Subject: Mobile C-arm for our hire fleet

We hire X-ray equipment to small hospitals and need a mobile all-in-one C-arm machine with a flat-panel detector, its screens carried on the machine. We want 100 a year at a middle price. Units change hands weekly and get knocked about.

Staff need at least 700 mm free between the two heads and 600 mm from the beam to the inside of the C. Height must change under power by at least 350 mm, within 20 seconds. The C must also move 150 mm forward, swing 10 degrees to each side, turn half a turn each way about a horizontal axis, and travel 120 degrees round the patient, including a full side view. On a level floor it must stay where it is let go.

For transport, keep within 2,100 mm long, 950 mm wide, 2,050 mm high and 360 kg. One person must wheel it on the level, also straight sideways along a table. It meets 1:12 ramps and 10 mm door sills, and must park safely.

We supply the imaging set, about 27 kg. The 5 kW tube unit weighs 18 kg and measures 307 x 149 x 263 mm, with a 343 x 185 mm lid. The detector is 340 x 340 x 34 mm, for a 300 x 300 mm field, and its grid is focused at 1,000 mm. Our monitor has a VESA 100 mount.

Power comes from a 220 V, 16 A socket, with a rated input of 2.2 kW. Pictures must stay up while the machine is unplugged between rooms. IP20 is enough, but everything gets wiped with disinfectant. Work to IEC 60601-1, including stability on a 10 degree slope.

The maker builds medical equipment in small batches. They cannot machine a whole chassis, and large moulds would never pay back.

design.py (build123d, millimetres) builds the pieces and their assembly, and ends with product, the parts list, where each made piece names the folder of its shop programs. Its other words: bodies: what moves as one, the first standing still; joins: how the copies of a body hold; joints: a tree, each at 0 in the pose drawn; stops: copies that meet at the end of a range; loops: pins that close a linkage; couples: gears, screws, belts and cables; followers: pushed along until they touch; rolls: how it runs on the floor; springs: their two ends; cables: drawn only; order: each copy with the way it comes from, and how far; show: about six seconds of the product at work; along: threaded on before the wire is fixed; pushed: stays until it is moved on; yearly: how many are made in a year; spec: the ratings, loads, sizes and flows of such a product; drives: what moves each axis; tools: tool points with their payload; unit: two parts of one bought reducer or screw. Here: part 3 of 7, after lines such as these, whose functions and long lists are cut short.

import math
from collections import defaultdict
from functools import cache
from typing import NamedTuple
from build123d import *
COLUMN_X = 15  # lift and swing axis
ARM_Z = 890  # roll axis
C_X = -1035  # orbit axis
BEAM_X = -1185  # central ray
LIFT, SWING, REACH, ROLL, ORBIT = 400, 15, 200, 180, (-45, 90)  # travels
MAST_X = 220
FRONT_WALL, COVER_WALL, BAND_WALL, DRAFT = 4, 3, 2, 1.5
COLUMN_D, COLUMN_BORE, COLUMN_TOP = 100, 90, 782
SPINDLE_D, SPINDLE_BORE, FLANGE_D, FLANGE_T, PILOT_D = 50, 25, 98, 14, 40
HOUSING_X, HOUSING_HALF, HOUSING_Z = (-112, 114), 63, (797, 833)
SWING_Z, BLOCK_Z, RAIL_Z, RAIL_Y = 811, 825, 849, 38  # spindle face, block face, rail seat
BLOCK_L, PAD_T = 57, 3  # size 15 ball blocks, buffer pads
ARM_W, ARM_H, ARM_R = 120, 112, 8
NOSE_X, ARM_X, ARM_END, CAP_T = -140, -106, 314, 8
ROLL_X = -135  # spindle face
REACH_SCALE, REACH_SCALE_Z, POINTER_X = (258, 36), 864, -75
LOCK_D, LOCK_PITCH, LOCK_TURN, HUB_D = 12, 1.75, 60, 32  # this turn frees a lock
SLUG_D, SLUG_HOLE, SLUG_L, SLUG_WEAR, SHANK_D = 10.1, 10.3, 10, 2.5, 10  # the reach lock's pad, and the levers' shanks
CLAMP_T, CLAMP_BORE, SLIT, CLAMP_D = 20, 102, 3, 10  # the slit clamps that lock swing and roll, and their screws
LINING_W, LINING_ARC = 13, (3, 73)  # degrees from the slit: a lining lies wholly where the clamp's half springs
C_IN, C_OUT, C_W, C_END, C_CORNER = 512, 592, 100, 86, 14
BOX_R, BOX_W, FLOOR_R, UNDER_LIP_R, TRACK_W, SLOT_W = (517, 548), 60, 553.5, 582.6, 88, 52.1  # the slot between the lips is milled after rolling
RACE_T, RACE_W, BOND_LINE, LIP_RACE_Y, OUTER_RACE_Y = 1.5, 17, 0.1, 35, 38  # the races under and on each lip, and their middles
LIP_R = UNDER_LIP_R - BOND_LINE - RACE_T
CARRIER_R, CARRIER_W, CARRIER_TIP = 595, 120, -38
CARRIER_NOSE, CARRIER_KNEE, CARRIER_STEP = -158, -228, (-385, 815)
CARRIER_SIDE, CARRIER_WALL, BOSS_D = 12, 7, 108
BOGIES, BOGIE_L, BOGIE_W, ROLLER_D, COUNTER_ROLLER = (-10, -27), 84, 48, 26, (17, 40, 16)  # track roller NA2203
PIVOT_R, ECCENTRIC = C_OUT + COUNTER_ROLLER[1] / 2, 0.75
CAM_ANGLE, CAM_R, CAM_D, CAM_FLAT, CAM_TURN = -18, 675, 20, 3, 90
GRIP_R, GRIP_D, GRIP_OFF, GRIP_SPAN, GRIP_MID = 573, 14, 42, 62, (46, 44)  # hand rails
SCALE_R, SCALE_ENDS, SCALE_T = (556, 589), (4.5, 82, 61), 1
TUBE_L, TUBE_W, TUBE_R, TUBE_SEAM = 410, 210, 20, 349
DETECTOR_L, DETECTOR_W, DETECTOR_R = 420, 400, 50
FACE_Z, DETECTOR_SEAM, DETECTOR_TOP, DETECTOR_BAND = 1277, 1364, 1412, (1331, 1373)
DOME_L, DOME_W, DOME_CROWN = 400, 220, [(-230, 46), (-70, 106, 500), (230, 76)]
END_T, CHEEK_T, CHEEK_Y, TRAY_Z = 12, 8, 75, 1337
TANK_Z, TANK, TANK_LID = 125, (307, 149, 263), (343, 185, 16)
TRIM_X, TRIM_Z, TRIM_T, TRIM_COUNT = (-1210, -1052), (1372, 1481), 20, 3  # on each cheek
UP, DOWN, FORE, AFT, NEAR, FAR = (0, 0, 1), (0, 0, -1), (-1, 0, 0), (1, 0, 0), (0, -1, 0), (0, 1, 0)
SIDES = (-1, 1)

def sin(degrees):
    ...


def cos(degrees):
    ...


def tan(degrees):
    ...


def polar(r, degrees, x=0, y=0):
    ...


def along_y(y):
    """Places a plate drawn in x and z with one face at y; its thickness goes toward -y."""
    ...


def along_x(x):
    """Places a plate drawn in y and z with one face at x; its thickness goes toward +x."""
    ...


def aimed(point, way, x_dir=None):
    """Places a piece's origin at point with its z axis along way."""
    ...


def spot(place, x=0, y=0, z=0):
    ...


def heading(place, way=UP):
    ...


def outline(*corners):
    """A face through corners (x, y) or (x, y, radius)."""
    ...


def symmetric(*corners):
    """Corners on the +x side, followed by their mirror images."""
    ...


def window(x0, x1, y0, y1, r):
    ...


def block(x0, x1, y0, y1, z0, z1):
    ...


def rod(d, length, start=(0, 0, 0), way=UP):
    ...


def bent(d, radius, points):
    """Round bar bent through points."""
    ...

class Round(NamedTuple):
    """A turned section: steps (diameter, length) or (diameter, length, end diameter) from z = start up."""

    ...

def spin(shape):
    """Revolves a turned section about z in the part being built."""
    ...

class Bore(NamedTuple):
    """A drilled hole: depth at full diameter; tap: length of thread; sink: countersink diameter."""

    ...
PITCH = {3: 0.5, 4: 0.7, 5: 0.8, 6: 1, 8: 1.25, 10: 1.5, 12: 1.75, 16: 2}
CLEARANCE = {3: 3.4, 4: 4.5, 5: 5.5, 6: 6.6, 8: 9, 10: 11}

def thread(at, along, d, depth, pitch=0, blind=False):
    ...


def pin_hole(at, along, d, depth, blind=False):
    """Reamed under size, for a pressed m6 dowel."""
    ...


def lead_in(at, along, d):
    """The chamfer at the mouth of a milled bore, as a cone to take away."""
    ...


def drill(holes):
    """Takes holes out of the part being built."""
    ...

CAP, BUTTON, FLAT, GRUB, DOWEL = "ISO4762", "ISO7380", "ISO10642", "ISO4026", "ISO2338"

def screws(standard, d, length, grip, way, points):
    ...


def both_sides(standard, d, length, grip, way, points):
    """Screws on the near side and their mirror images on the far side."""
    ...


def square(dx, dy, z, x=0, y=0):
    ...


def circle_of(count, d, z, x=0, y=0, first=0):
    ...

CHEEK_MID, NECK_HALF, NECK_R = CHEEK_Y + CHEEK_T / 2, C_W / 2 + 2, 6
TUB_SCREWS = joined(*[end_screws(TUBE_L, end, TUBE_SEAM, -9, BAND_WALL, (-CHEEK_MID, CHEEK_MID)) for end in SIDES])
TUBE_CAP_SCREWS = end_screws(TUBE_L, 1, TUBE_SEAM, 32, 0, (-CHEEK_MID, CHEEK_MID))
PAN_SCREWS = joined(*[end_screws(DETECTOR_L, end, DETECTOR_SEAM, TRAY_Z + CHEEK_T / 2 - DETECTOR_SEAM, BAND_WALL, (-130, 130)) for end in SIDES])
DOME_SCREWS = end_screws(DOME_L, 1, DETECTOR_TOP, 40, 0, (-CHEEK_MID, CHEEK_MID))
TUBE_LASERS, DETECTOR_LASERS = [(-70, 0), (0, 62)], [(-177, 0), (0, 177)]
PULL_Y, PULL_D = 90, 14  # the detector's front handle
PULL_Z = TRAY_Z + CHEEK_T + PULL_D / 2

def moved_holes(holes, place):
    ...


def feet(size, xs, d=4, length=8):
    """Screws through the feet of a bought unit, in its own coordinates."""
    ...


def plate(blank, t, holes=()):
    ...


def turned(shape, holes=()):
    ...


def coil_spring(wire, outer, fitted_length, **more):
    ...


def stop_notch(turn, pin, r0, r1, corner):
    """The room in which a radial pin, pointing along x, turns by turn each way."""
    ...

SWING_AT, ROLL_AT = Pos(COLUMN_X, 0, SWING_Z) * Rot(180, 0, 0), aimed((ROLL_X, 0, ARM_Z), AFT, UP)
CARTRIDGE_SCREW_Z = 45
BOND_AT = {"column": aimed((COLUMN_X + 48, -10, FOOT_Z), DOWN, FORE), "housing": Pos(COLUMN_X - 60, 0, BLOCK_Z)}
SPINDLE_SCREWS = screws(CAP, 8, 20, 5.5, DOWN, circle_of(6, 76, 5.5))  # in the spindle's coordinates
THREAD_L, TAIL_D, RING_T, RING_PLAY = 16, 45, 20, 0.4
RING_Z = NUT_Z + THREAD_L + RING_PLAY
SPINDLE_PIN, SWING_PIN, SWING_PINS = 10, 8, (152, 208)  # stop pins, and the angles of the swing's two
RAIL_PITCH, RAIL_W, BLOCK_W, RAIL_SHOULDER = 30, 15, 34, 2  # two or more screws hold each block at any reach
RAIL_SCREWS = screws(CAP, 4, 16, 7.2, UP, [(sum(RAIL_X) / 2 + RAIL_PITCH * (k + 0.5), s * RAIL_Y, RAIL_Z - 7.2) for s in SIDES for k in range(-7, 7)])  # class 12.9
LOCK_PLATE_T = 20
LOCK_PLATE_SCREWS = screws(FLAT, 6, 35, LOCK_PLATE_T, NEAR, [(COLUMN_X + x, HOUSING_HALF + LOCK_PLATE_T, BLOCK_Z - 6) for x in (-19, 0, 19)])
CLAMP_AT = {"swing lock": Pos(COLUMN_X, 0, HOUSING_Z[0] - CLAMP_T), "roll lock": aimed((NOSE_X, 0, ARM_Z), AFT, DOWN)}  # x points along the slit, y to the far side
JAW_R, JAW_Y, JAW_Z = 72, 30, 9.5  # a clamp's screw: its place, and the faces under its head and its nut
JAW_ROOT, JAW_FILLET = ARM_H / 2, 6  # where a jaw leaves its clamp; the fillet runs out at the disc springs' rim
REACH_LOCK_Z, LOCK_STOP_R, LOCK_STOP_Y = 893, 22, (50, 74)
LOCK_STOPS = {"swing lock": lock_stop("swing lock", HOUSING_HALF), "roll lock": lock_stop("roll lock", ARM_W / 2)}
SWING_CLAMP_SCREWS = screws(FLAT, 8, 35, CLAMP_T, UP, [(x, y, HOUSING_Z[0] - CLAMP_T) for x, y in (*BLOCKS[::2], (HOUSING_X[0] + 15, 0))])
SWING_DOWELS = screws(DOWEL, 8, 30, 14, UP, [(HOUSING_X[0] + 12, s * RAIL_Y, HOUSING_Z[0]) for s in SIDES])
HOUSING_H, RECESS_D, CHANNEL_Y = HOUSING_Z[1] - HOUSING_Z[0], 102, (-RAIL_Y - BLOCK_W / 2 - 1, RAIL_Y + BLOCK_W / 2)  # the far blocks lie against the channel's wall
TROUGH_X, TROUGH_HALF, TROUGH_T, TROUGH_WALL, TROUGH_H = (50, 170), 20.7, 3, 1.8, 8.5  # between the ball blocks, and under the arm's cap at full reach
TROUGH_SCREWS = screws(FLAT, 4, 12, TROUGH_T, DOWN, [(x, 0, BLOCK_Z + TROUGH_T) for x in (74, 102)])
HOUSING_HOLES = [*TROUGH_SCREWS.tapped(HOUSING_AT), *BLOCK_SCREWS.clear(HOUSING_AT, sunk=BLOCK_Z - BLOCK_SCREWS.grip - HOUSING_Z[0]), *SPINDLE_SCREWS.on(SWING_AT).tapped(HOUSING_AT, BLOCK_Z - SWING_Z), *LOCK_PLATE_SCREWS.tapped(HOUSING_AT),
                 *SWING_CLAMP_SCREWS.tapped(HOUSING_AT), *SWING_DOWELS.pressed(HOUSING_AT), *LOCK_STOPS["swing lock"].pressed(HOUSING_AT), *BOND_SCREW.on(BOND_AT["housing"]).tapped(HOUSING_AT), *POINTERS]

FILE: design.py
def lock_holes(at, along, to_work):
    """Tapped for a lock screw; beyond the thread, the hole is drilled clean and guides its pad."""
    return [Bore(at, along, LOCK_D, to_work + 1, to_work - SLUG_L + SLUG_WEAR, LOCK_PITCH, kind="blind"), Bore(at, along, SLUG_HOLE, to_work + 1)]


def housing_plan():
    return window(HOUSING_X[0] - COLUMN_X, HOUSING_X[1] - COLUMN_X, -HOUSING_HALF, HOUSING_HALF, 10)


def swing_notches():
    return [Rot(0, 0, a) * stop_notch(SWING, SWING_PIN, 30, 71, 5.5) for a in SWING_PINS]


def housing_channel():
    return window(HOUSING_X[0] - COLUMN_X - 12, HOUSING_X[1] - COLUMN_X + 12, *CHANNEL_Y, 10)


def make_swing_housing():
    with BuildPart() as housing:
        extrude(housing_plan(), HOUSING_H)
        extrude(Pos(0, 0, HOUSING_H) * housing_channel(), BLOCK_Z - HOUSING_Z[1], mode=Mode.SUBTRACT)
        add([rod(RECESS_D, SWING_Z - HOUSING_Z[0]), rod(PILOT_D, HOUSING_H)], mode=Mode.SUBTRACT)
        add(lead_in((0, 0, SWING_Z - HOUSING_Z[0]), UP, PILOT_D), mode=Mode.SUBTRACT)
        drill(HOUSING_HOLES)
    return housing.part


JAW_HOLE = Bore((JAW_R, JAW_Y, JAW_Z), NEAR, CLEARANCE[CLAMP_D], 2 * JAW_Y)
NUT_ROOM, NUT_FLAT, NUT_H, EAR_T = 14, 8, 8.4, 10  # round the M10 nut on a clamp's near jaw, for a spanner; the ear beside it
NUT_GRUB = screws(GRUB, 6, NUT_ROOM + EAR_T - NUT_FLAT, 0, FORE, [(JAW_R + NUT_ROOM + EAR_T, -JAW_Y - NUT_H / 2, JAW_Z)])  # on a flat of that nut
SWING_CLAMP_HOLES = [JAW_HOLE, thread((HOUSING_X[1] - COLUMN_X, *NUT_GRUB.seats[0][0][1:]), FORE, 6, HOUSING_X[1] - COLUMN_X - JAW_R - NUT_ROOM),
                     *SWING_CLAMP_SCREWS.clear(CLAMP_AT["swing lock"]), *SWING_DOWELS.located(CLAMP_AT["swing lock"], CLAMP_T)]


def clamp_blank(plan, *notches):
    """A plate that is held at its closed end; its two halves spring round the bore to the jaws at the slit."""
    with BuildSketch() as blank:
        add(plan)
        Circle(CLAMP_BORE / 2, mode=Mode.SUBTRACT)
        add([window(0, 2 * JAW_R, -SLIT / 2, SLIT / 2, 0), *notches], mode=Mode.SUBTRACT)
    return blank.face()


def swing_clamp_blank():
    return clamp_blank(housing_plan(), window(JAW_ROOT, 2 * JAW_R, JAW_Y, 2 * HOUSING_HALF, JAW_FILLET), window(JAW_R - NUT_ROOM, JAW_R + NUT_ROOM, -JAW_Y - 22, -JAW_Y, 4), *swing_notches())


def make_swing_clamp():
    """Grips the cartridge's collar; the swing's stop pins run in its notches"""
    return plate(swing_clamp_blank(), CLAMP_T, SWING_CLAMP_HOLES)


def make_brake_lining():
    with BuildPart() as lining:
        revolve(Plane.XZ.rotated((0, 0, LINING_ARC[0])) * window(FLANGE_D / 2, CLAMP_BORE / 2, -LINING_W / 2, LINING_W / 2, 0), Axis.Z, LINING_ARC[1] - LINING_ARC[0])
    return lining.part


LOCK_PLATE_AT, LOCK_PLATE_HALF = along_y(HOUSING_HALF + LOCK_PLATE_T), 30
REACH_STOP_ANGLE = LOCK_TURN + math.degrees(math.asin((SHANK_D + SWING_PIN) / 2 / LOCK_STOP_R))
REACH_STOP = screws(DOWEL, SWING_PIN, 24, 7, NEAR, [(COLUMN_X + LOCK_STOP_R * cos(REACH_STOP_ANGLE), HOUSING_HALF + LOCK_PLATE_T, REACH_LOCK_Z - LOCK_STOP_R * sin(REACH_STOP_ANGLE))])
LOCK_PLATE_HOLES = [*LOCK_PLATE_SCREWS.clear(LOCK_PLATE_AT), *REACH_STOP.pressed(LOCK_PLATE_AT), *lock_holes((COLUMN_X, REACH_LOCK_Z, 0), UP, HOUSING_HALF + LOCK_PLATE_T - ARM_W / 2 - SCALE_T)]


def lock_plate_blank():
    half = [(LOCK_PLATE_HALF, HOUSING_Z[0] + 1, 5), (LOCK_PLATE_HALF, HOUSING_Z[1], 20), (16, REACH_LOCK_Z + 16, 13)]
    return Pos(COLUMN_X, 0) * outline(*symmetric(*half))


def make_lock_plate():
    """Carries the reach lock on the far side."""
    return plate(lock_plate_blank(), LOCK_PLATE_T, LOCK_PLATE_HOLES)


def on_arm(x):
    """A place in the cross arm's section at x."""
    return Pos(0, 0, ARM_Z) * along_x(x)


ARM_AT, NOSE_AT, ARM_CAP_AT = Pos(ARM_X, 0, ARM_Z), on_arm(NOSE_X + CLAMP_T), on_arm(ARM_END)
ARM_PORTS = [(s * y, ARM_Z + z) for s in SIDES for y, z in ((47, 43), (50, -31))]
NOSE_T = ARM_X - NOSE_X - CLAMP_T
NOSE_SCREWS = screws(FLAT, 6, 25, NOSE_T, AFT, [(NOSE_X + CLAMP_T, y, z) for y, z in ARM_PORTS[1::2]])
ROLL_CLAMP_SCREWS = screws(FLAT, 6, 45, CLAMP_T + NOSE_T, AFT, [(NOSE_X, y, z) for y, z in ARM_PORTS[::2]])
ROLL_DOWELS = screws(DOWEL, 8, 50, 18, AFT, [(ARM_X, s * 52, ARM_Z + 30) for s in SIDES])  # hardened, through roll clamp and nose into the arm
ARM_CAP_SCREWS = screws(FLAT, 6, 20, CAP_T, FORE, [(ARM_END + CAP_T, y, z) for y, z in ARM_PORTS])
ROLL_SCREWS = both_sides(FLAT, 6, 25, 15, FAR, [(ROLL_X + CARTRIDGE_SCREW_Z, -ARM_W / 2, ARM_Z)])
MAST_Z, MAST_FLANGE_T = ARM_Z + ARM_H / 2, 10
MAST_SCREWS = screws(CAP, 6, 25, MAST_FLANGE_T, DOWN, circle_of(4, 76, MAST_Z + MAST_FLANGE_T, MAST_X, first=45))
ROLL_STOP_X, ROLL_STOP_L = ROLL_X + RING_Z, 40  # the stop ring's face; the block that stops it
LAND_Z = RAIL_Z - RAIL_SHOULDER - ARM_Z
ARM_SECTION = symmetric((12, -49), (22, LAND_Z), (ARM_W / 2 - 3.5, LAND_Z), (ARM_W / 2 - 3.5, -ARM_H / 2), (ARM_W / 2, -ARM_H / 2), (ARM_W / 2, ARM_H / 2, ARM_R))
ARM_VOID, ARM_SEAT_L, ARM_SLOT, MAST_PORT = COLUMN_BORE - 0.6, 112, (10, 306, 40), 36  # as extruded; bored for the cartridge; cable slot; cable hole
ROLL_STOP_SCREWS = screws(FLAT, 8, 20, (ARM_H - ARM_VOID) / 2, DOWN, [(ROLL_STOP_X + x, 0, MAST_Z) for x in (10, 30)])
GUIDE_X, GUIDE_T, GUIDE_FOOT, INSERT = 125, 22, (25.5, -35), (4, 4)  # the cable guide; y and z of its two M3 heat-set inserts, and their size
GUIDE_SCREWS = both_sides(FLAT, 3, 12, GUIDE_FOOT[1] - LAND_Z, UP, [(GUIDE_X + GUIDE_T / 2, -GUIDE_FOOT[0], ARM_Z + LAND_Z)])
EARTH_PORT = Bore((*polar(39, 157, MAST_X), MAST_Z + MAST_FLANGE_T), DOWN, 8, MAST_FLANGE_T)  # the earth wire's way up to the mast's flange
BOND_AT["arm"] = Pos(MAST_X, 37, MAST_Z + MAST_FLANGE_T) * Rot(0, 0, 180)
ARM_HOLES = [*NOSE_SCREWS.tapped(ARM_AT), *ROLL_CLAMP_SCREWS.tapped(ARM_AT), *ARM_CAP_SCREWS.tapped(ARM_AT), *RAIL_SCREWS.tapped(ARM_AT), *ROLL_SCREWS.clear(ARM_AT), *MAST_SCREWS.tapped(ARM_AT, 25),
             *ROLL_DOWELS.pressed(ARM_AT), *moved_holes([EARTH_PORT._replace(depth=17)], Pos(0, 0, MAST_FLANGE_T) * ARM_AT), *ROLL_STOP_SCREWS.clear(ARM_AT, depth=ROLL_STOP_SCREWS.grip + 1), *GUIDE_SCREWS.clear(ARM_AT, depth=GUIDE_SCREWS.grip + 0.5)]


def arm_slot():
    x0, x1, w = ARM_SLOT
    return window(x0 - ARM_X, x1 - ARM_X, -w / 2, w / 2, 8)


def rail_seats():
    """Milled in one set-up; each rail lies against its seat's inner shoulder"""
    return [window(-12, ARM_END - ARM_X + 12, *sorted((s * (RAIL_Y - RAIL_W / 2), s * (RAIL_Y + RAIL_W / 2 + 1))), 6) for s in SIDES]


def make_cross_arm():
    with BuildPart() as arm:
        with BuildSketch(Plane.YZ):
            add(outline(*ARM_SECTION))
            Circle(ARM_VOID / 2, mode=Mode.SUBTRACT)
        extrude(amount=ARM_END - ARM_X)
        add(rod(COLUMN_BORE, ARM_SEAT_L, way=AFT), mode=Mode.SUBTRACT)
        add([lead_in((0, 0, 0), AFT, COLUMN_BORE), rod(MAST_PORT, 17, (MAST_X - ARM_X, 0, ARM_H / 2), DOWN)], mode=Mode.SUBTRACT)
        extrude(Pos(0, 0, -ARM_H / 2) * arm_slot(), 16, mode=Mode.SUBTRACT)
        for seat in rail_seats():
            extrude(Pos(0, 0, LAND_Z) * seat, RAIL_SHOULDER, mode=Mode.SUBTRACT)
        drill(ARM_HOLES)
    return arm.part


class Lead(NamedTuple):
    """A loose lead in the arm: its diameter; x and y in the swing spindle; y and z from the roll axis in the guide, and in the roll spindle or on its way back to the mast."""

    d: float
    spindle: tuple
    guide: tuple
    then: tuple


HIGH_RUN, LOW_RUN = 35.5, 10  # the loops' upper legs, over the roll axis: every lead rolls at 7.8 diameters or more
LEADS = {"filament": Lead(4, (-4, -9), (-20, HIGH_RUN), (-5, -3)), "data": Lead(5, (2, -9), (-14, HIGH_RUN), (-4, 3)), "supply and earth": Lead(5, (-3, -3.5), (-7.5, HIGH_RUN), (1, -4)),
         "tube drive": Lead(6, (3.5, -3), (-0.5, HIGH_RUN), (3, 2.5)), "video": Lead(4, (-1, 3), (6, LOW_RUN), (32, 16)), "monitor supply": Lead(4, (2, 7), (11.5, LOW_RUN), (38.5, 9)),
         "lamp": Lead(3, (8, 3), (16.5, LOW_RUN), (35, 2)), "earth": Lead(4, (-8, 3), (21.5, LOW_RUN), (37, -11))}
LEAD_GAP, CLIP_MOUTH = 0.3, 0.3  # between the leads in the trough; a lead's centre lies this share of its diameter behind its clip's mouth
TROUGH_Y = {name: LEAD_GAP + TROUGH_WALL - TROUGH_HALF + sum(lead.d + LEAD_GAP for lead in list(LEADS.values())[:k]) + LEADS[name].d / 2 for k, name in enumerate(LEADS)}

GUIDE_HOLES = [Bore(at, way, INSERT[0], GUIDE_SCREWS.length + 1.5, kind="flat") for at, way in GUIDE_SCREWS.starts(on_arm(GUIDE_X), 0)]


def make_cable_guide():
    """Each lead clips in from the window, which passes any of the plugs; the mast's leads come back through the notch. Two screws free it"""
    with BuildPart() as guide:
        with BuildSketch():
            Circle(ARM_VOID / 2 - 0.15)
            add([window(-21, 21, -ARM_VOID, 0, 0), window(29, ARM_VOID, -15, 20, 3)], mode=Mode.SUBTRACT)
            for d, _, (y, z), _ in LEADS.values():
                add(window(y - d / 2 - 0.8, y + d / 2 + 0.8, -15, z - CLIP_MOUTH * d, 0), mode=Mode.SUBTRACT)
                with Locations((y, z)):
                    Circle(d / 2, mode=Mode.SUBTRACT)
        extrude(amount=GUIDE_T)
        drill(GUIDE_HOLES)
    return guide.part


TROUGH_AT, FINGER_L = Pos(TROUGH_X[0], 0, BLOCK_Z), 12
TROUGH_HOLES = TROUGH_SCREWS.clear(TROUGH_AT)


def make_cable_trough():
    """The floor on which the loops roll. Two spring fingers at its front end grip the leads, which are pressed in between them"""
    inner, widest = TROUGH_HALF - TROUGH_WALL, "tube drive"
    with BuildPart() as trough:
        with BuildSketch(Plane.YZ):
            add(window(-TROUGH_HALF, TROUGH_HALF, 0, TROUGH_H, 0))
            add(window(-inner, inner, TROUGH_T, TROUGH_H, 0), mode=Mode.SUBTRACT)
        extrude(amount=TROUGH_X[1] - TROUGH_X[0])
        with BuildSketch(Plane.YZ):
            add(window(-TROUGH_HALF, TROUGH_HALF, 0, TROUGH_H + 2.5, 0))
            for name, y in TROUGH_Y.items():
                half = LEADS[name].d / 2 + LEAD_GAP
                add(window(y - half, y + half, TROUGH_T, TROUGH_T + LEADS[name].d - 0.2, 0), mode=Mode.SUBTRACT)
            add(window(TROUGH_Y[widest] - 2.4, TROUGH_Y[widest] + 2.4, TROUGH_T, 2 * TROUGH_H, 0), mode=Mode.SUBTRACT)
        extrude(amount=FINGER_L)
        add(rod(10, 1, spot(TROUGH_AT.inverse() * SWING_AT, *SPINDLE_SCREWS.seats[0][0][:2], SWING_Z - BLOCK_Z)), mode=Mode.SUBTRACT)  # over a spindle screw's tip
        drill(TROUGH_HOLES)
    return trough.part


NOSE_BORE = FLANGE_D - 0.04  # a press fit on the roll cartridge's collar, which takes the clamp's thrust
LEAF_X, LEAF_T, LEAF_FILLET = (-22, 14), 5, 8  # each half of the roll clamp hangs on a leaf, between its lining and its dowel
NOSE_DOWEL_HOLES = [Bore(at, way, ROLL_DOWELS.d, NOSE_T, kind="reamed") for at, way in ROLL_DOWELS.starts(NOSE_AT, -NOSE_T)]
NOSE_HOLES = NOSE_SCREWS.clear(NOSE_AT) + ROLL_CLAMP_SCREWS.clear(NOSE_AT, start=CLAMP_T)
ROLL_CLAMP_HOLES = [JAW_HOLE, *NUT_GRUB.tapped(wall=EAR_T), *ROLL_CLAMP_SCREWS.clear(CLAMP_AT["roll lock"], depth=CLAMP_T),
                    *ROLL_DOWELS.on(Pos(-NOSE_T, 0, 0)).located(CLAMP_AT["roll lock"], CLAMP_T), *LOCK_STOPS["roll lock"].pressed(CLAMP_AT["roll lock"])]


def arm_outline():
    return outline(*symmetric((ARM_W / 2, -ARM_H / 2, 2), (ARM_W / 2, ARM_H / 2, ARM_R)))


def make_nose():
    with BuildPart() as nose:
        extrude(arm_outline(), NOSE_T)
        Hole(NOSE_BORE / 2)
        add(lead_in((0, 0, 0), UP, NOSE_BORE), mode=Mode.SUBTRACT)
        drill(NOSE_HOLES + NOSE_DOWEL_HOLES)
    return nose.part


def roll_clamp_blank():
    half = [(-ARM_H / 2, ARM_W / 2, ARM_R), (JAW_ROOT, ARM_W / 2, 2), (JAW_ROOT, JAW_Y, JAW_FILLET), (JAW_R + NUT_ROOM, JAW_Y, 3)]
    x, tip = JAW_R + NUT_ROOM, JAW_R + NUT_ROOM + EAR_T
    ear = [(x, -JAW_Y + 12, 3), (tip, -JAW_Y + 6, 3), (tip, -JAW_Y - 11, 2), (x, -JAW_Y - 11, 1), (x, -JAW_Y, 1)]
    relief = window(*LEAF_X, LEAF_T - ARM_W / 2, ARM_W / 2 - LEAF_T, LEAF_FILLET)
    return clamp_blank(outline(*half, *ear, *[(x, -y, r) for x, y, r in half[-2::-1]]), relief)


def make_roll_clamp():
    """Grips the roll spindle's flange; its jaws hang under the arm, and its halves follow the flange on their leaves"""
    return plate(roll_clamp_blank(), CLAMP_T, ROLL_CLAMP_HOLES)


TAIL_Y, TAIL_OUT, TAIL_BAR, TAIL_UP = 35, 56, 12, 4  # the pull handle on the arm's back
TAIL_SCREWS = screws(CAP, 5, 16, CAP_T, AFT, [(ARM_END, s * TAIL_Y, ARM_Z + TAIL_UP) for s in SIDES])
ARM_CAP_HOLES = ARM_CAP_SCREWS.clear(ARM_CAP_AT) + TAIL_SCREWS.clear(ARM_CAP_AT)
TAIL_AT = Pos(ARM_END + CAP_T, 0, ARM_Z + TAIL_UP)
TAIL_PATH, TAIL_BEND = [(0, -TAIL_Y, 0), (TAIL_OUT, -TAIL_Y, 0), (TAIL_OUT, TAIL_Y, 0), (0, TAIL_Y, 0)], 18
TAIL_HOLES = TAIL_SCREWS.tapped(TAIL_AT)


def make_arm_cap():
    return plate(arm_outline(), CAP_T, ARM_CAP_HOLES)


def bar(d, radius, path, holes):
    with BuildPart() as piece:
        add(bent(d, radius, path))
        drill(holes)
    return piece.part


def make_arm_handle():
    return bar(TAIL_BAR, TAIL_BEND, TAIL_PATH, TAIL_HOLES)


def pad_blank():
    return window(-16, 16, -4.5, 4.5, 1)


def make_reach_buffer():
    return plate(pad_blank(), PAD_T)


TICK_W, TICK_DEPTH = 0.5, 0.3
REACH_TICKS = [((x, -13), (x, (-6, -1)[x % 50 == 0])) for x in range(-REACH // 2, REACH // 2 + 1, 10)]


def engrave(ticks, t):
    """Ticks, each from point to point, in the top of the strip being built."""
    with BuildSketch(Plane.XY.offset(t)) as marks:
        for a, b in ticks:
            run = Vector(*b) - Vector(*a)
            with Locations(Vector(*a) + run / 2):
                Rectangle(run.length, TICK_W, rotation=math.degrees(math.atan2(run.Y, run.X)))
    extrude(marks.sketch, -TICK_DEPTH, mode=Mode.SUBTRACT)


def reach_scale_blank():
    with BuildSketch() as blank:
        SlotOverall(*REACH_SCALE)
    return blank.face()


def make_reach_scale():
    with BuildPart() as strip:
        extrude(reach_scale_blank(), SCALE_T)
        engrave(REACH_TICKS, SCALE_T)
    return strip.part


def brake_strip_blank():
    return window(-10, REACH + 10, -7, 7, 3)


def make_brake_strip():
    """The reach lock's pad bears on it, above the scale"""
    return plate(brake_strip_blank(), SCALE_T)


ROLL_SCALE_W, ROLL_SCALE_WRAP = 15, 358
ROLL_TICKS = [(a - 1, 1, (7, 12)[a % 30 == 0]) for a in range(10, 360, 10)]


def make_roll_scale():
    """A strip rolled round the carrier's boss, a tick every 10 degrees."""
    with BuildPart() as ring:
        revolve(Plane.XZ * window(BOSS_D / 2, BOSS_D / 2 + SCALE_T, 0, ROLL_SCALE_W, 0), Axis.Z, ROLL_SCALE_WRAP)
        for a, z0, z1 in ROLL_TICKS:
            add(Rot(0, 0, a) * block(BOSS_D / 2 + SCALE_T - TICK_DEPTH, BOSS_D, -TICK_W / 2, TICK_W / 2, z0, z1), mode=Mode.SUBTRACT)
    return ring.part


STOP_RING_R, FINGER_R, FINGER_ANGLE, SPINDLE_PIN_TIP = 32.5, 43.5, 13, 27.5
ROLL_PAD, PAD_ANGLE = (10, RING_T, 8), 25  # a buffer: radial, long and thick; its face lies on a radius at this angle from the top
LOST_MOTION = PAD_ANGLE + FINGER_ANGLE
ROLL_STOP_AT = on_arm(ROLL_STOP_X)
ROLL_PAD_AT = [ROLL_STOP_AT * Rot(0, 0, 90 + s * PAD_ANGLE) * Pos(FINGER_R - ROLL_PAD[0] / 2, 0, RING_T / 2) * Rot(90 * s, 0, 0) for s in SIDES]
ROLL_STOP_HOLES = ROLL_STOP_SCREWS.tapped(ROLL_STOP_AT, ARM_VOID / 2 - STOP_RING_R - 1)


@cache
def stop_ring_blank():
    with BuildSketch() as blank:
        Circle(FINGER_R)
        add(outline((0, 0), polar(2 * FINGER_R, 180 - FINGER_ANGLE), polar(2 * FINGER_R, 180 + FINGER_ANGLE)), mode=Mode.INTERSECT)
        Circle(STOP_RING_R)
        Circle(TAIL_D / 2 + 0.25, mode=Mode.SUBTRACT)
        with BuildSketch(mode=Mode.SUBTRACT):
            add(stop_notch(LOST_MOTION + 0.4, SPINDLE_PIN, 15, 50, 0.5))
            Circle(SPINDLE_PIN_TIP + 1, mode=Mode.INTERSECT)
    return blank.face()


def make_stop_ring():
    """Its lost motion on the spindle gives the roll a full half turn each way, and no more"""
    return plate(stop_ring_blank(), RING_T)


@cache
def roll_stop_outline():
    """It lies in the top of the arm's bore; its flanks carry the buffers."""
    low, top = STOP_RING_R + 1, ARM_VOID / 2
    with BuildSketch() as section:
        Circle(top)
        add(outline(*symmetric(*[(z * tan(PAD_ANGLE) - ROLL_PAD[2] / cos(PAD_ANGLE), z) for z in (low, top)])), mode=Mode.INTERSECT)
    return section.face()


def make_roll_stop():
    """With a buffer on each flank it stops the C from 0.5 rad/s with about 2.5 kN, on two screws through the arm's top"""
    return plate(roll_stop_outline(), ROLL_STOP_L, ROLL_STOP_HOLES)


def roll_pad_blank():
    return window(-ROLL_PAD[0] / 2, ROLL_PAD[0] / 2, -ROLL_PAD[1] / 2, ROLL_PAD[1] / 2, 1)


def make_roll_buffer():
    return plate(roll_pad_blank(), ROLL_PAD[2])  # 90 Shore A


def shank_hole(across, z):
    return Bore((across / 2, 0, z), FORE, SHANK_D, across, kind="reamed")


LOCK_STEM, SHANK_L = 16, 30
LOCK_PAD = Round([(SLUG_D, SLUG_L)], edge=0.3)
LEVER = Round([(SHANK_D - 0.05, SHANK_L), (11, 4), (11, 72, 15), (15, 10)], start=-SHANK_L, edge=1)


CLAMP_SHANK, CLAMP_LEVER_Z, CLAMP_PIN_Z, CLAMP_PIN = 75, 58.5, 37.5, (6, 18)
CLAMP_SCREW = Round([(CLAMP_D, CLAMP_SHANK), (19, 32.5), (HUB_D, 37)], start=-CLAMP_SHANK, edge=0.8)
CLAMP_THREAD = (CLAMP_D, PITCH[CLAMP_D], -CLAMP_SHANK, 23 - CLAMP_SHANK)
CLAMP_PIN_ANGLE = -90 - math.degrees(math.asin(CLAMP_PIN[0] / LOCK_STOP_R))  # it meets the fixed pin when the lever lies level
CLAMP_STOP = screws(DOWEL, *CLAMP_PIN, 9, (*polar(-1, CLAMP_PIN_ANGLE), 0), [(*polar(HUB_D / 2, CLAMP_PIN_ANGLE), CLAMP_PIN_Z)])
CLAMP_SCREW_HOLES = [shank_hole(HUB_D, CLAMP_LEVER_Z), *CLAMP_STOP.pressed()]


def make_clamp_screw():
    """100 N on its lever draw a clamp shut with 5 kN, which hold 340 N m; a slope of 10 degrees asks 170.
    Opened to its stop, it leaves the disc springs' force on the jaws: 260 N or 18 N m of drag on the swing, 520 N or 36 N m on the roll, where carrier and C ask up to 16.5 N m.
    The roll clamp still drags with 27 N m after 0.3 of lining wear. With the set screw eased, the nut on the near jaw is turned in place, 0.25 a flat; with it off, the screw pulls straight out"""
    return turned(CLAMP_SCREW, CLAMP_SCREW_HOLES)


def make_lock_pad():
    return turned(LOCK_PAD)


def make_lever():
    return turned(LEVER)


# ================================================================ carrier and orbit
C_AT = Pos(C_X, 0, ARM_Z) * along_y(0)  # x and y in the C's plane, z toward the near side


def on_c(r, angle, z=0):
    """In the C's coordinates: x points outward there, y along the arc."""
    return Rot(0, 0, angle) * Pos(r, 0, z)


def c_point(x, z):
    return x - C_X, z - ARM_Z


PIVOT_BOSS, BRIDGE_R, BRIDGE_W, NOSE_CORE = 26, (597, 645), 36, 34
PIVOT_D, BUSH_D, BUSH_FLANGE, BUSH_HALF = COUNTER_ROLLER[0], 22, (30, 5.9), 30  # each rocking block's shaft and its two eccentric bushes
PIVOT_FACE, PIVOT_HEAD, SPOT_FACE = BUSH_HALF + COUNTER_ROLLER[2], (28, 6), 2  # the milled faces inside the carrier; the shaft's head and its seat
PIVOT_AT = [on_c(PIVOT_R, a) * Pos(0, ECCENTRIC, 0) for a in BOGIES]
BOSS_X, BOSS_STEP = ROLL_X - C_X, 6
CAST_STOCK, BOSS_ROOT, BOSS_SHOULDER = 3, CARRIER_NOSE - C_X - CARRIER_WALL / 2, CARRIER_NOSE - C_X + 1.5


def carrier_outline(inset=0):
    """The side of the carrier; the arc faces the C."""
    nose, half = CARRIER_NOSE - C_X, ARM_H / 2
    with BuildSketch() as side:
        step, tip = c_point(*CARRIER_STEP), polar(CARRIER_R + 9, CARRIER_TIP)
        run = Vector(tip) - Vector(nose, -half)
        add(outline((nose, -half, 8), (nose, half, 8), (CARRIER_KNEE - C_X, half, 30), (*step, 25), (400, step[1]), tuple(Vector(tip) + run * 0.2)[:2]))
        if inset:
            offset(amount=-inset, kind=Kind.INTERSECTION)
        Circle(CARRIER_R - (30 if inset else 0), mode=Mode.SUBTRACT)
        add(outline(polar(500, CARRIER_TIP + 2.5 * bool(inset)), polar(700, CARRIER_TIP + 2.5 * bool(inset)), (0, -800)), mode=Mode.SUBTRACT)
    return side.faces().sort_by(SortBy.AREA)[-1]


@cache
def carrier_outside():
    with BuildPart() as body:
        extrude(carrier_outline(), CARRIER_W / 2, taper=DRAFT)
        fillet([e for e in body.faces().sort_by(Axis.Z)[-1].edges() if math.hypot(*tuple(e.center())[:2]) > CARRIER_R + 12], 6)
        mirror(about=Plane.XY)
    return body.part


@cache
def carrier_room(stock=0):
    """The core: it opens toward the C and through the nose. stock: on the pivots' bosses"""
    half = CARRIER_W / 2 - CARRIER_SIDE
    with BuildPart() as core:
        extrude(carrier_outline(CARRIER_WALL), half, taper=DRAFT)
        fillet([e for e in core.faces().sort_by(Axis.Z)[-1].edges() if math.hypot(*tuple(e.center())[:2]) > CARRIER_R + 15], 3)
        extrude(on_c(0, CAM_ANGLE) * window(*BRIDGE_R, -BRIDGE_W / 2, BRIDGE_W / 2, 4), half + 1, mode=Mode.SUBTRACT)
        add([at * Pos(0, 0, PIVOT_FACE - 2) * Solid.make_cone(PIVOT_BOSS / 2 - 0.5, PIVOT_BOSS / 2, 8) for at in PIVOT_AT], mode=Mode.SUBTRACT)
        fillet([e for w in core.faces().sort_by(Axis.Z)[-1].inner_wires() for e in w.edges()], 3)
        if stock < 2:
            add([at * rod(PIVOT_BOSS + 1, 2 - stock, (0, 0, PIVOT_FACE - 2)) for at in PIVOT_AT])
        mirror(about=Plane.XY)
        add(rod(NOSE_CORE, 100, (CARRIER_NOSE - C_X - 30, 0, 0), AFT))
    return core.part


HUB_STOP_R, HUB_PIN, HOSE_EXIT = 15.5, 6, c_point(-330, 770)
GLAND_D, GLAND_L, PLUNGER_D, PLUNGER_STEP = 24, 12, 20, 625
RADIAL = (*polar(1, CAM_ANGLE), 0)
LEVER_ANGLE = -62
COUPLING_THREAD = (25, 1.5, 12)  # M25 x 1.5 and its length, for the hose's couplings
HUB_PIN_HOLE = pin_hole((*polar(HUB_STOP_R, LEVER_ANGLE + 180 + CAM_TURN / 2, *polar(CAM_R, CAM_ANGLE)), -CARRIER_W / 2), UP, HUB_PIN, CARRIER_SIDE + 1)
CARRIER_HOLES = [*SPINDLE_SCREWS.on(ROLL_AT).tapped(C_AT), *[Bore(spot(at, z=CARRIER_W / 2), DOWN, PIVOT_D, CARRIER_W, kind="reamed") for at in PIVOT_AT],
                 *[Bore(spot(at, z=s * CARRIER_W / 2), (0, 0, -s), PIVOT_HEAD[0] + 1, SPOT_FACE, kind="flat") for at in PIVOT_AT for s in SIDES],
                 Bore((*polar(CAM_R, CAM_ANGLE), CARRIER_W / 2), DOWN, CAM_D, CARRIER_W, kind="reamed"), thread((*HOSE_EXIT, -CARRIER_W / 2), UP, COUPLING_THREAD[0], CARRIER_SIDE + 1, COUPLING_THREAD[1]), HUB_PIN_HOLE,
                 Bore((*polar(BRIDGE_R[0], CAM_ANGLE), 0), RADIAL, PLUNGER_D, BRIDGE_R[1] - BRIDGE_R[0] + 1, kind="reamed"), thread((*polar(BRIDGE_R[0], CAM_ANGLE), 0), RADIAL, GLAND_D, GLAND_L + 3, 1.5, True)]


def make_carrier():
    """Each pivot shaft spans both side walls: rolled on its side, the C's weight stresses them to 40 MPa at most."""
    with BuildPart() as carrier:
        add(carrier_outside())
        add([rod(d, x - BOSS_ROOT, (BOSS_ROOT, 0, 0), AFT) for d, x in ((BOSS_D + 2 * CAST_STOCK, BOSS_SHOULDER), (BOSS_D, BOSS_X - BOSS_STEP), (FLANGE_D, BOSS_X))])
        add([carrier_room(), rod(PILOT_D, 6, (BOSS_X, 0, 0), FORE)], mode=Mode.SUBTRACT)
        add(lead_in((BOSS_X, 0, 0), FORE, PILOT_D), mode=Mode.SUBTRACT)
        drill(CARRIER_HOLES)
    return carrier.part


BOGIE_X, ROLLER_Y, GUIDE_Y, GUIDE_D = (FLOOR_R + 3 - PIVOT_R, 579 - PIVOT_R), 17, 32.5, 19
ROLLER_X = math.sqrt((LIP_R - ROLLER_D / 2) ** 2 - ROLLER_Y**2) - PIVOT_R
GUIDE_Z = SLOT_W / 2 - GUIDE_D / 2 - 0.05
LOAD_STUD, SIDE_STUD = (10, 1, 11, 23), (8, 1.25, 10, 20)  # catalogue sizes of the rollers' studs: diameter, pitch, plain shank, length
LOAD_ROLLERS = [aimed((ROLLER_X, s * ROLLER_Y, z * BOGIE_W / 2), (0, 0, z)) for s in SIDES for z in SIDES]
SIDE_ROLLERS = [aimed((BOGIE_X[1], s * GUIDE_Y, s * GUIDE_Z), AFT) for s in SIDES]
BOGIE_HOLES = [Bore((0, 0, BOGIE_W / 2), DOWN, BUSH_D, BOGIE_W, kind="reamed"), *[thread((ROLLER_X, s * ROLLER_Y, BOGIE_W / 2), DOWN, LOAD_STUD[0], BOGIE_W, LOAD_STUD[1]) for s in SIDES],
               *[thread(at.position, FORE, SIDE_STUD[0], BOGIE_X[1] - BOGIE_X[0]) for at in SIDE_ROLLERS],
               *[Bore(at.position, -heading(at), d, plain + 1, kind="reamed blind") for places, (d, _, plain, _) in ((LOAD_ROLLERS, LOAD_STUD), (SIDE_ROLLERS, SIDE_STUD)) for at in places]]


def bogie_outline():
    half = [(BOGIE_X[0], BOGIE_L / 2, 1), (BOGIE_X[1], BOGIE_L / 2, 1), (BOGIE_X[1], 15, 9.5), (15, 15, 14)]
    return outline(*half, *[(x, -y, r) for x, y, r in half[::-1]])


def make_rocking_block():
    """Four load rollers run under the C's lips and two side rollers on their milled edges; it sets itself to the track on its pivot"""
    with BuildPart() as bogie:
        extrude(bogie_outline(), BOGIE_W / 2, both=True)
        drill(BOGIE_HOLES)
    return bogie.part


KEY_PIN, KEYWAY_DEPTH, SEAT_Z = (3, 8), 2, CARRIER_W / 2 - SPOT_FACE
KEY_PIN_Z = BUSH_HALF - BUSH_FLANGE[1] / 2
ECCENTRIC_BUSH = Round([(BUSH_D - 0.03, BUSH_HALF - BUSH_FLANGE[1]), BUSH_FLANGE], edge=0.3)
ECCENTRIC_HOLES = [Bore((0, ECCENTRIC, BUSH_HALF), DOWN, PIVOT_D, BUSH_HALF, kind="reamed"), pin_hole((0, -BUSH_FLANGE[0] / 2, KEY_PIN_Z), FAR, KEY_PIN[0], KEY_PIN[1])]
PIVOT_SHAFT = Round([(PIVOT_D - 0.02, 2 * SEAT_Z - 1), PIVOT_HEAD], start=1 - SEAT_Z, edge=0.3)
PIVOT_CAP = Round([PIVOT_HEAD], start=-SEAT_Z - PIVOT_HEAD[1])
PIVOT_SCREW = screws(FLAT, 8, 25, PIVOT_HEAD[1] + 1, UP, [(0, 0, PIVOT_CAP.start)])
PIVOT_SHAFT_HOLES = PIVOT_SCREW.tapped() + [Bore((s * 9, 0, SEAT_Z + PIVOT_HEAD[1]), DOWN, 4, 3.5, kind="blind") for s in SIDES]  # for a pin spanner
PIVOT_CAP_HOLES = PIVOT_SCREW.clear(depth=PIVOT_HEAD[1])


def make_eccentric_bush():
    """A pin keys it to the pivot shaft. Turned, it draws the load rollers up under the lips by 0.75 either way"""
    return turned(ECCENTRIC_BUSH, ECCENTRIC_HOLES)


def pivot_keyway():
    """In x and z."""
    return window(-KEY_PIN[0] / 2 - 0.03, KEY_PIN[0] / 2 + 0.03, -SEAT_Z - 3, BUSH_HALF, KEY_PIN[0] / 2)


def make_pivot_shaft():
    """Spans both walls of the carrier, and carries a counter roller on each of the C's lips. With the C on, a spanner on its head takes out the track's play;
    the screw in its far end then clamps walls, rollers and bushes together."""
    with BuildPart() as shaft:
        spin(PIVOT_SHAFT)
        extrude(along_y(KEYWAY_DEPTH - PIVOT_D / 2) * pivot_keyway(), KEYWAY_DEPTH, dir=NEAR, mode=Mode.SUBTRACT)
        drill(PIVOT_SHAFT_HOLES)
    return shaft.part


def make_pivot_cap():
    return turned(PIVOT_CAP, PIVOT_CAP_HOLES)


ORBIT_HUB_Z, ORBIT_HUB_L, ORBIT_LEVER_Z, CAM_FLAT_W = CARRIER_W / 2 + 0.8, 44, 30, 36
CAM_HALF = ORBIT_HUB_Z + ORBIT_HUB_L - 4
CAM_SHAFT = Round([(CAM_D - 0.06, 2 * CAM_HALF)], start=-CAM_HALF, edge=0.3)
CAM_HOLES = [shank_hole(CAM_D, s * (ORBIT_HUB_Z + ORBIT_LEVER_Z)) for s in SIDES]
CAM_FLAT_ANGLE = CAM_ANGLE + 180 - CAM_TURN - LEVER_ANGLE
ORBIT_HUB = Round([(42, 8), (HUB_D, ORBIT_HUB_L - 8)], [(CAM_D, ORBIT_HUB_L - 3.5), (0, 3.5)], edge=1)
ORBIT_HUB_HOLES = [shank_hole(HUB_D, ORBIT_LEVER_Z)]
SHOE_T, SHOE_SQUEEZE = 8, 1.5  # 600 N on the track, which hold 250 N m
PLUNGER_TIP = FLOOR_R + SHOE_T - SHOE_SQUEEZE
PLUNGER = Round([(12, PLUNGER_STEP - PLUNGER_TIP), (PLUNGER_D - 0.06, CAM_R - CAM_D / 2 + 0.03 - PLUNGER_STEP)], start=PLUNGER_TIP)
PLUNGER_HOLES = [thread((0, 0, PLUNGER_TIP), UP, 6, 10, blind=True)]
GLAND = Round([(GLAND_D, GLAND_L)], [(12.5, GLAND_L)], BRIDGE_R[0], 1)
GLAND_THREAD = (GLAND_D, 1.5, BRIDGE_R[0] + GLAND_L, BRIDGE_R[0] - 2)
GLAND_HOLES = [Bore((s * 8.7, 0, BRIDGE_R[0]), UP, 2.5, 4, kind="blind") for s in SIDES]
SHOE_SPRING = dict(wire=2, outer=18, active_coils=3, free_length=23.5, fitted_length=PLUNGER_STEP - BRIDGE_R[0] - GLAND_L)


def make_cam_shaft():
    """Its round presses the shoe on the track; a quarter turn brings the flat, which lets go"""
    with BuildPart() as shaft:
        spin(CAM_SHAFT)
        add(Rot(0, 0, CAM_FLAT_ANGLE) * block(CAM_D / 2 - CAM_FLAT, CAM_D, -CAM_D, CAM_D, -CAM_FLAT_W / 2, CAM_FLAT_W / 2), mode=Mode.SUBTRACT)
        drill(CAM_HOLES)
    return shaft.part


def arc_groove(r, width, middle, turn):
    with BuildSketch() as groove:
        with BuildLine(mode=Mode.PRIVATE) as arc:
            CenterArc((0, 0), r, middle - turn / 2, turn)
        SlotArc(arc.edge(), width)
    return groove.face()


HUB_GROOVE, HUB_GROOVE_DEPTH = (HUB_STOP_R, HUB_PIN + 0.1, 180, CAM_TURN), 4


def make_orbit_hub():
    with BuildPart() as hub:
        spin(ORBIT_HUB)
        extrude(arc_groove(*HUB_GROOVE), HUB_GROOVE_DEPTH, dir=UP, mode=Mode.SUBTRACT)
        drill(ORBIT_HUB_HOLES)
    return hub.part


def make_plunger():
    return turned(PLUNGER, PLUNGER_HOLES)


def make_gland():
    return turned(GLAND, GLAND_HOLES)


def make_shoe_spring():
    return coil_spring(**SHOE_SPRING)


# ================================================================ the C and what it carries
def c_section(slot=SLOT_W):
    """Each lip has a recess for its outer race."""
    seat, (y0, y1) = C_OUT - RACE_T - BOND_LINE, (OUTER_RACE_Y + s * (RACE_W + 1) / 2 for s in SIDES)
    half = [(C_IN, C_W / 2, C_CORNER), (C_OUT, C_W / 2, 2), (C_OUT, y1), (seat, y1), (seat, y0), (C_OUT, y0), (C_OUT, slot / 2), (UNDER_LIP_R, slot / 2), (UNDER_LIP_R, TRACK_W / 2), (FLOOR_R, TRACK_W / 2)]
    return [(r, s * y, *corner) for s in SIDES for r, y, *corner in half[::s]]


RACE_AT = {name: [C_AT * Rot(0, 0, -C_END) * Pos(0, 0, s * y - RACE_W / 2) for s in SIDES] for name, y in (("Lip race", LIP_RACE_Y), ("Outer race", OUTER_RACE_Y))}
C_BOX = [(r, y, 5) for r, y in ((BOX_R[0], -BOX_W / 2), (BOX_R[1], -BOX_W / 2), (BOX_R[1], BOX_W / 2), (BOX_R[0], BOX_W / 2))]
END_R, END_L, CABLE_R = 548, 88, 535
END_AT = [C_AT * aimed((*polar(END_R, s * C_END), 0), (*polar(1, s * (C_END + 90)), 0), (*polar(1, s * C_END), 0)) for s in SIDES]  # tube end, detector end
END_SCREWS = screws(FLAT, 8, 30, END_T, DOWN, square(24, 79, END_T, CABLE_R - END_R))
END_DOWELS = screws(DOWEL, 6, 16, 9, DOWN, [(CABLE_R - END_R, s * 39.5, 0) for s in SIDES])  # in the C's milled ends
CHEEK_SCREWS = both_sides(CAP, 6, 20, CHEEK_T, FAR, [(x, -CHEEK_Y - CHEEK_T, END_T / 2) for x in (-24, 0, 24)])
CHEEK_DOWELS = both_sides(DOWEL, 5, 16, 9, FAR, [(s * 36, -CHEEK_Y, END_T / 2) for s in SIDES])
BUFFER_D, BUFFER_H, BUFFER_R, BUFFER_POST, WASHER_T = 20, 15, 568.5, 80, 1.6  # the orbit's stops, which reach into the track
END_HOLES = [*END_SCREWS.clear(), *END_DOWELS.located(), *CHEEK_SCREWS.tapped(), *CHEEK_DOWELS.pressed(),
             thread((BUFFER_R - END_R, 0, END_T), DOWN, 6, END_T)]
GRIP_BEND, SIDE_WALL = 20, (C_W - TRACK_W) / 2
GRIP_FOOT = (math.hypot(GRIP_R, GRIP_BEND), GRIP_SPAN / 2 + math.degrees(math.atan(GRIP_BEND / GRIP_R)))  # radius, and angle from the rail's middle


def on_side(r, angle, side):
    """On the C's near (1) or far (-1) face, z pointing out of it."""
    return on_c(r, angle, side * C_W / 2) * Rot(90 - 90 * side, 0, 0)


GRIP_AT = [on_side(0, half * mid, side) for side, mid in zip((1, -1), GRIP_MID) for half in SIDES]
GRIP_FEET = [(*polar(GRIP_FOOT[0], s * GRIP_FOOT[1]), 0) for s in SIDES]
GRIP_SCREWS = screws(BUTTON, 6, 16, SIDE_WALL, UP, [(x, y, -SIDE_WALL) for x, y, _ in GRIP_FEET])  # from inside the track
GRIP_HOLES = GRIP_SCREWS.tapped()
HOSE_BLOCK, HOSE_BLOCK_R = (62, 84, 42), 553
HOSE_BLOCK_AT, BOX_WALL = on_side(HOSE_BLOCK_R, 0, 1), (C_W - BOX_W) / 2
COUPLING_AT = {"carrier": C_AT * aimed((*HOSE_EXIT, -CARRIER_W / 2), DOWN), "c": C_AT * on_side(CABLE_R, 0, -1)}
HOSE_SCREWS = screws(CAP, 4, 40, 34.5, DOWN, [(s * 18, 28, 34.5) for s in SIDES])
C_HOLES = [*END_SCREWS.on(*END_AT).tapped(C_AT), *END_DOWELS.on(*END_AT).pressed(C_AT),
           *[Bore((p.X, p.Y, s * C_W / 2), (0, 0, -s), CLEARANCE[6], SIDE_WALL) for p, _ in GRIP_SCREWS.on(*GRIP_AT).seats for s in SIDES],
           *[thread((HOSE_BLOCK_R + s * 18, 28, C_W / 2), DOWN, 4, 8, blind=s < 0) for s in SIDES], Bore((CABLE_R, 0, C_W / 2), DOWN, 20, BOX_WALL + 5),
           thread((CABLE_R, 0, -C_W / 2), UP, COUPLING_THREAD[0], BOX_WALL + 5, COUPLING_THREAD[1])]


RAMP_D, RAMP_W, RAMP_AT = 80, 16, on_c(494.5, -C_END) * Pos(0, -26, 0)  # the harness leaves the box for the tank's lid over this notch


def make_c_profile():
    """A closed box for the harness, and a track open outward between two lips. The rollers pinch the lips, so the track's depth is no fit."""
    with BuildPart() as c:
        with BuildSketch(Plane.XZ.rotated((0, 0, -C_END))):
            add(outline(*c_section()))
            add(outline(*C_BOX), mode=Mode.SUBTRACT)
        revolve(axis=Axis.Z, revolution_arc=2 * C_END)
        add(RAMP_AT * rod(RAMP_D, RAMP_W, (0, 0, -RAMP_W / 2)), mode=Mode.SUBTRACT)
        drill(C_HOLES)
    return c.part


def race(radius):
    """Hard stainless strip, bonded into the track for the rollers"""
    with BuildPart() as strip:
        revolve(Plane.XZ * window(radius, radius + RACE_T, 0, RACE_W, 0), Axis.Z, 2 * C_END)
    return strip.part


def make_outer_race():
    return race(C_OUT - RACE_T)


def make_lip_race():
    return race(LIP_R)


def make_hand_rail():
    a = GRIP_SPAN / 2
    with BuildPart() as rail:
        with BuildLine() as path:
            ThreePointArc(*[(*polar(GRIP_R, k * a), GRIP_OFF) for k in (-1, 0, 1)])
            for s, (x, y, _) in zip(SIDES, GRIP_FEET):
                TangentArc((x, y, GRIP_OFF - GRIP_BEND), (*polar(GRIP_R, s * a), GRIP_OFF), tangent=UP)
                Line((x, y, 0), (x, y, GRIP_OFF - GRIP_BEND))
        with BuildSketch(Plane(GRIP_FEET[0])):
            Circle(GRIP_D / 2)
        sweep(path=path.wire())
        drill(GRIP_HOLES)
    return rail.part


def orbit_scale_layout(half, side):
    """Ends, ticks and holes of the upper (1) or lower (-1) scale on one side, as seen from outside."""
    way, end = half * side, SCALE_ENDS[1] if half > 0 else SCALE_ENDS[2]
    own, other = GRIP_MID[::side]
    holes = [(mid + s * GRIP_FOOT[1], d) for mid, d in ((own, GRIP_D + 1), (other, CLEARANCE[6])) for s in SIDES if mid + s * GRIP_FOOT[1] < end]
    ticks = [(polar(SCALE_R[0] + 2, way * a), polar(SCALE_R[0] + (8, 22)[a % 15 == 0], way * a)) for a in range(5, end, 5)]
    return (way * (SCALE_ENDS[0] if side > 0 else 0.5), way * end), ticks, [(polar(GRIP_FOOT[0], way * a), d) for a, d in holes]


@cache
def orbit_scale_blank(half, side):
    (a0, a1), _, holes = orbit_scale_layout(half, side)
    with BuildSketch() as blank:
        add(arc_groove(sum(SCALE_R) / 2, SCALE_R[1] - SCALE_R[0], (a0 + a1) / 2 - math.copysign(1, a0), abs(a1 - a0) - 1))
        add(window(0, C_OUT + 10, *sorted(half * side * y for y in (-HOSE_BLOCK[1], HOSE_BLOCK[1] / 2 * (side > 0) + 1)), 0), mode=Mode.SUBTRACT)
        for at, d in holes:
            with Locations(at):
                Circle(d / 2, mode=Mode.SUBTRACT)
    return blank.face()


def orbit_scale(half, side):
    with BuildPart() as strip:
        extrude(orbit_scale_blank(half, side), SCALE_T, dir=UP)
        engrave(orbit_scale_layout(half, side)[1], SCALE_T)
    return strip.part


def make_upper_near_scale():
    return orbit_scale(1, 1)


def make_lower_near_scale():
    return orbit_scale(-1, 1)


def make_upper_far_scale():
    return orbit_scale(1, -1)


def make_lower_far_scale():
    return orbit_scale(-1, -1)


def make_hose_block():
    """Covers the hole through which the hose coupling is wired."""
    w, h, t = HOSE_BLOCK
    with BuildPart() as cuff:
        extrude(window(-w / 2, w / 2, -h / 2, h / 2, 8), t)
        fillet(cuff.faces().sort_by(Axis.Z)[-1].edges(), 5)
        extrude(window(-w / 2 + 3, w / 2 - 3, -h / 2 + 3, 18, 5), t - 3, mode=Mode.SUBTRACT)
        extrude(window(-11, 11, 21, h / 2 - 3, 3), t - 3, mode=Mode.SUBTRACT)
        drill(HOSE_SCREWS.clear(sunk=t - HOSE_SCREWS.grip))
    return cuff.part


@cache
def end_blank():
    """It goes on past the harness, which lies in its notch."""
    with BuildSketch() as blank:
        add(window(-END_L / 2, END_L / 2, -CHEEK_Y, CHEEK_Y, 1))
        add(window(-END_L, CABLE_R - END_R + 12, -12, 12, 10), mode=Mode.SUBTRACT)
    return blank.face()


def make_end_plate():
    return plate(end_blank(), END_T, END_HOLES)


CHEEK_AT = [along_y(-CHEEK_Y), along_y(CHEEK_Y + CHEEK_T)]
TANK_AT, TANK_TOP = Pos(BEAM_X, 0, TANK_Z), TANK_Z + TANK[2]
TANK_SCREWS = both_sides(CAP, 6, 16, CHEEK_T, FAR, [(BEAM_X + x, -CHEEK_Y - CHEEK_T, z) for x, z in ((-135, 352), (135, 352), (135, 245))])

COLLIMATOR, COLLIMATOR_AT = (170, 146, 62), Pos(BEAM_X, 0, TANK_TOP)
COLLIMATOR_FEET = feet(COLLIMATOR, (-50, 50), 5, 12)
TUBE_CHEEK_HOLES = [*CHEEK_SCREWS.on(END_AT[0]).near().clear(CHEEK_AT[0]), *CHEEK_DOWELS.on(END_AT[0]).near().located(CHEEK_AT[0], CHEEK_T),
                    *TANK_SCREWS.only(0, 1, 2).clear(CHEEK_AT[0]), *TUB_SCREWS.only(0, 2).tapped(CHEEK_AT[0]), *TUBE_CAP_SCREWS.only(0).tapped(CHEEK_AT[0])]


def inside_wall(length, end, rim, z):
    """The point (x, z) on the inside of a head cover's drafted front or back."""
    return BEAM_X + end * (length / 2 - COVER_WALL - abs(z - rim) * tan(DRAFT)), z


@cache
def tube_cheek_blank():
    """The tank's lid lies on its upper edge and against its step, which set the focus."""
    lid, back = TANK_TOP - TANK_LID[2], BEAM_X + TANK_LID[0] / 2
    with BuildSketch() as blank:
        add(outline(*[inside_wall(TUBE_L, 1, TUBE_SEAM, z) for z in (290, TUBE_SEAM, 392)], (back, 392), (back, lid), *[inside_wall(TUBE_L, -1, TUBE_SEAM, z) for z in (lid, TUBE_SEAM, 330)],
                    (BEAM_X - 130, 325, 60), (BEAM_X + 140, 220, 20)))
        add(outline((BEAM_X - 95, 345, 5), (BEAM_X + 115, 345, 12), (BEAM_X + 115, 262, 12)), mode=Mode.SUBTRACT)
    return blank.face()


def make_tube_cheek():
    return plate(tube_cheek_blank(), CHEEK_T, TUBE_CHEEK_HOLES)


TRAY_AT, TRAY_TOP = Pos(BEAM_X, 0, TRAY_Z), TRAY_Z + CHEEK_T
TRAY_SCREWS = both_sides(FLAT, 5, 20, CHEEK_T, UP, [(BEAM_X + x, -CHEEK_MID, TRAY_Z) for x in (-110, 30, 170)])
PANEL_SCREWS = screws(CAP, 5, 16, CHEEK_T, DOWN, square(280, 280, TRAY_TOP, BEAM_X))
TRIM_AT = {s: [along_y(s * (CHEEK_Y - TRIM_T * (k + 0.5)) + TRIM_T / 2) for k in range(TRIM_COUNT)] for s in SIDES}  # the two stacks stand 30 apart
TRIM_SCREWS = both_sides(CAP, 8, 80, CHEEK_T + TRIM_COUNT * TRIM_T, FAR, [(x, -CHEEK_Y - CHEEK_T, sum(TRIM_Z) / 2 + 5) for x in (TRIM_X[0] + 28, TRIM_X[1] - 28)])
PULL_AT, PULL_OUT, PULL_IN, PULL_BEND = Pos(BEAM_X - DETECTOR_L / 2, 0, PULL_Z), 68, 62, 24
PULL_PATH = [(PULL_IN, -PULL_Y, 0), (-PULL_OUT, -PULL_Y, 0), (-PULL_OUT, PULL_Y, 0), (PULL_IN, PULL_Y, 0)]
PULL_SCREWS = screws(CAP, 5, 20, PULL_D, DOWN, [(BEAM_X - DETECTOR_L / 2 + x, s * PULL_Y, PULL_Z + PULL_D / 2) for s in SIDES for x in (20, 50)])
TRAY_HOLES = [*TRAY_SCREWS.clear(TRAY_AT), *PANEL_SCREWS.clear(TRAY_AT), *PAN_SCREWS.tapped(TRAY_AT), *PULL_SCREWS.tapped(TRAY_AT, CHEEK_T),
              *[thread((x, y, CHEEK_T), DOWN, 12, CHEEK_T, 1) for x, y in DETECTOR_LASERS]]
PULL_BAR_HOLES = PULL_SCREWS.clear(PULL_AT)
DETECTOR_CHEEK_HOLES = [*CHEEK_SCREWS.on(END_AT[1]).near().clear(CHEEK_AT[0]), *CHEEK_DOWELS.on(END_AT[1]).near().located(CHEEK_AT[0], CHEEK_T),
                        *TRIM_SCREWS.near().clear(CHEEK_AT[0], depth=CHEEK_T), *TRAY_SCREWS.only(0, 1, 2).tapped(CHEEK_AT[0]), *DOME_SCREWS.only(0).tapped(CHEEK_AT[0])]
TRIM_HOLES = TRIM_SCREWS.near().clear(TRIM_AT[-1][0], start=CHEEK_T, depth=TRIM_T)


@cache
def tray_blank():
    half = inside_wall(DETECTOR_L, 1, DETECTOR_SEAM, TRAY_Z)[0] - BEAM_X
    with BuildSketch() as blank:
        RectangleRounded(2 * half, 386, DETECTOR_R - 2)
        RectangleRounded(320, 120, 20, mode=Mode.SUBTRACT)
        with GridLocations(0, 260, 1, 2):
            RectangleRounded(230, 60, 20, mode=Mode.SUBTRACT)
    return blank.face()


def make_detector_tray():
    return plate(tray_blank(), CHEEK_T, TRAY_HOLES)


def detector_cheek_blank():
    low, high = (inside_wall(DOME_L, 1, DETECTOR_TOP, z) for z in (DETECTOR_TOP, 1479))
    return outline((low[0], TRAY_TOP), low, high, (BEAM_X - 90, high[1], 20), (BEAM_X - 135, TRAY_TOP + 30, 20), (BEAM_X - 135, TRAY_TOP))


def make_detector_cheek():
    return plate(detector_cheek_blank(), CHEEK_T, DETECTOR_CHEEK_HOLES)


def trim_blank():
    return window(*TRIM_X, *TRIM_Z, 6)


def make_trim_weight():
    """Six of these bring the C's centre of mass within 5 of the orbit and roll axes; the drag of the open roll lock holds the carrier's own 13 N m"""
    return plate(trim_blank(), TRIM_T, TRIM_HOLES)


def make_detector_handle():
    return bar(PULL_D, PULL_BEND, PULL_PATH, PULL_BAR_HOLES)


# ================================================================ mast and screens
MAST_AT = Pos(MAST_X, 0, 0)
BUSH_LIP, GROOVE_R, GROOVE_DEPTH, TUBE_PLAY = 3, 36, 5, 0.3
FRICTION_T, WAVE_T, WAVE_GAP = 2, 0.8, 0.9  # the wave washer presses with 280 N, which hold a swivel with 5 N m
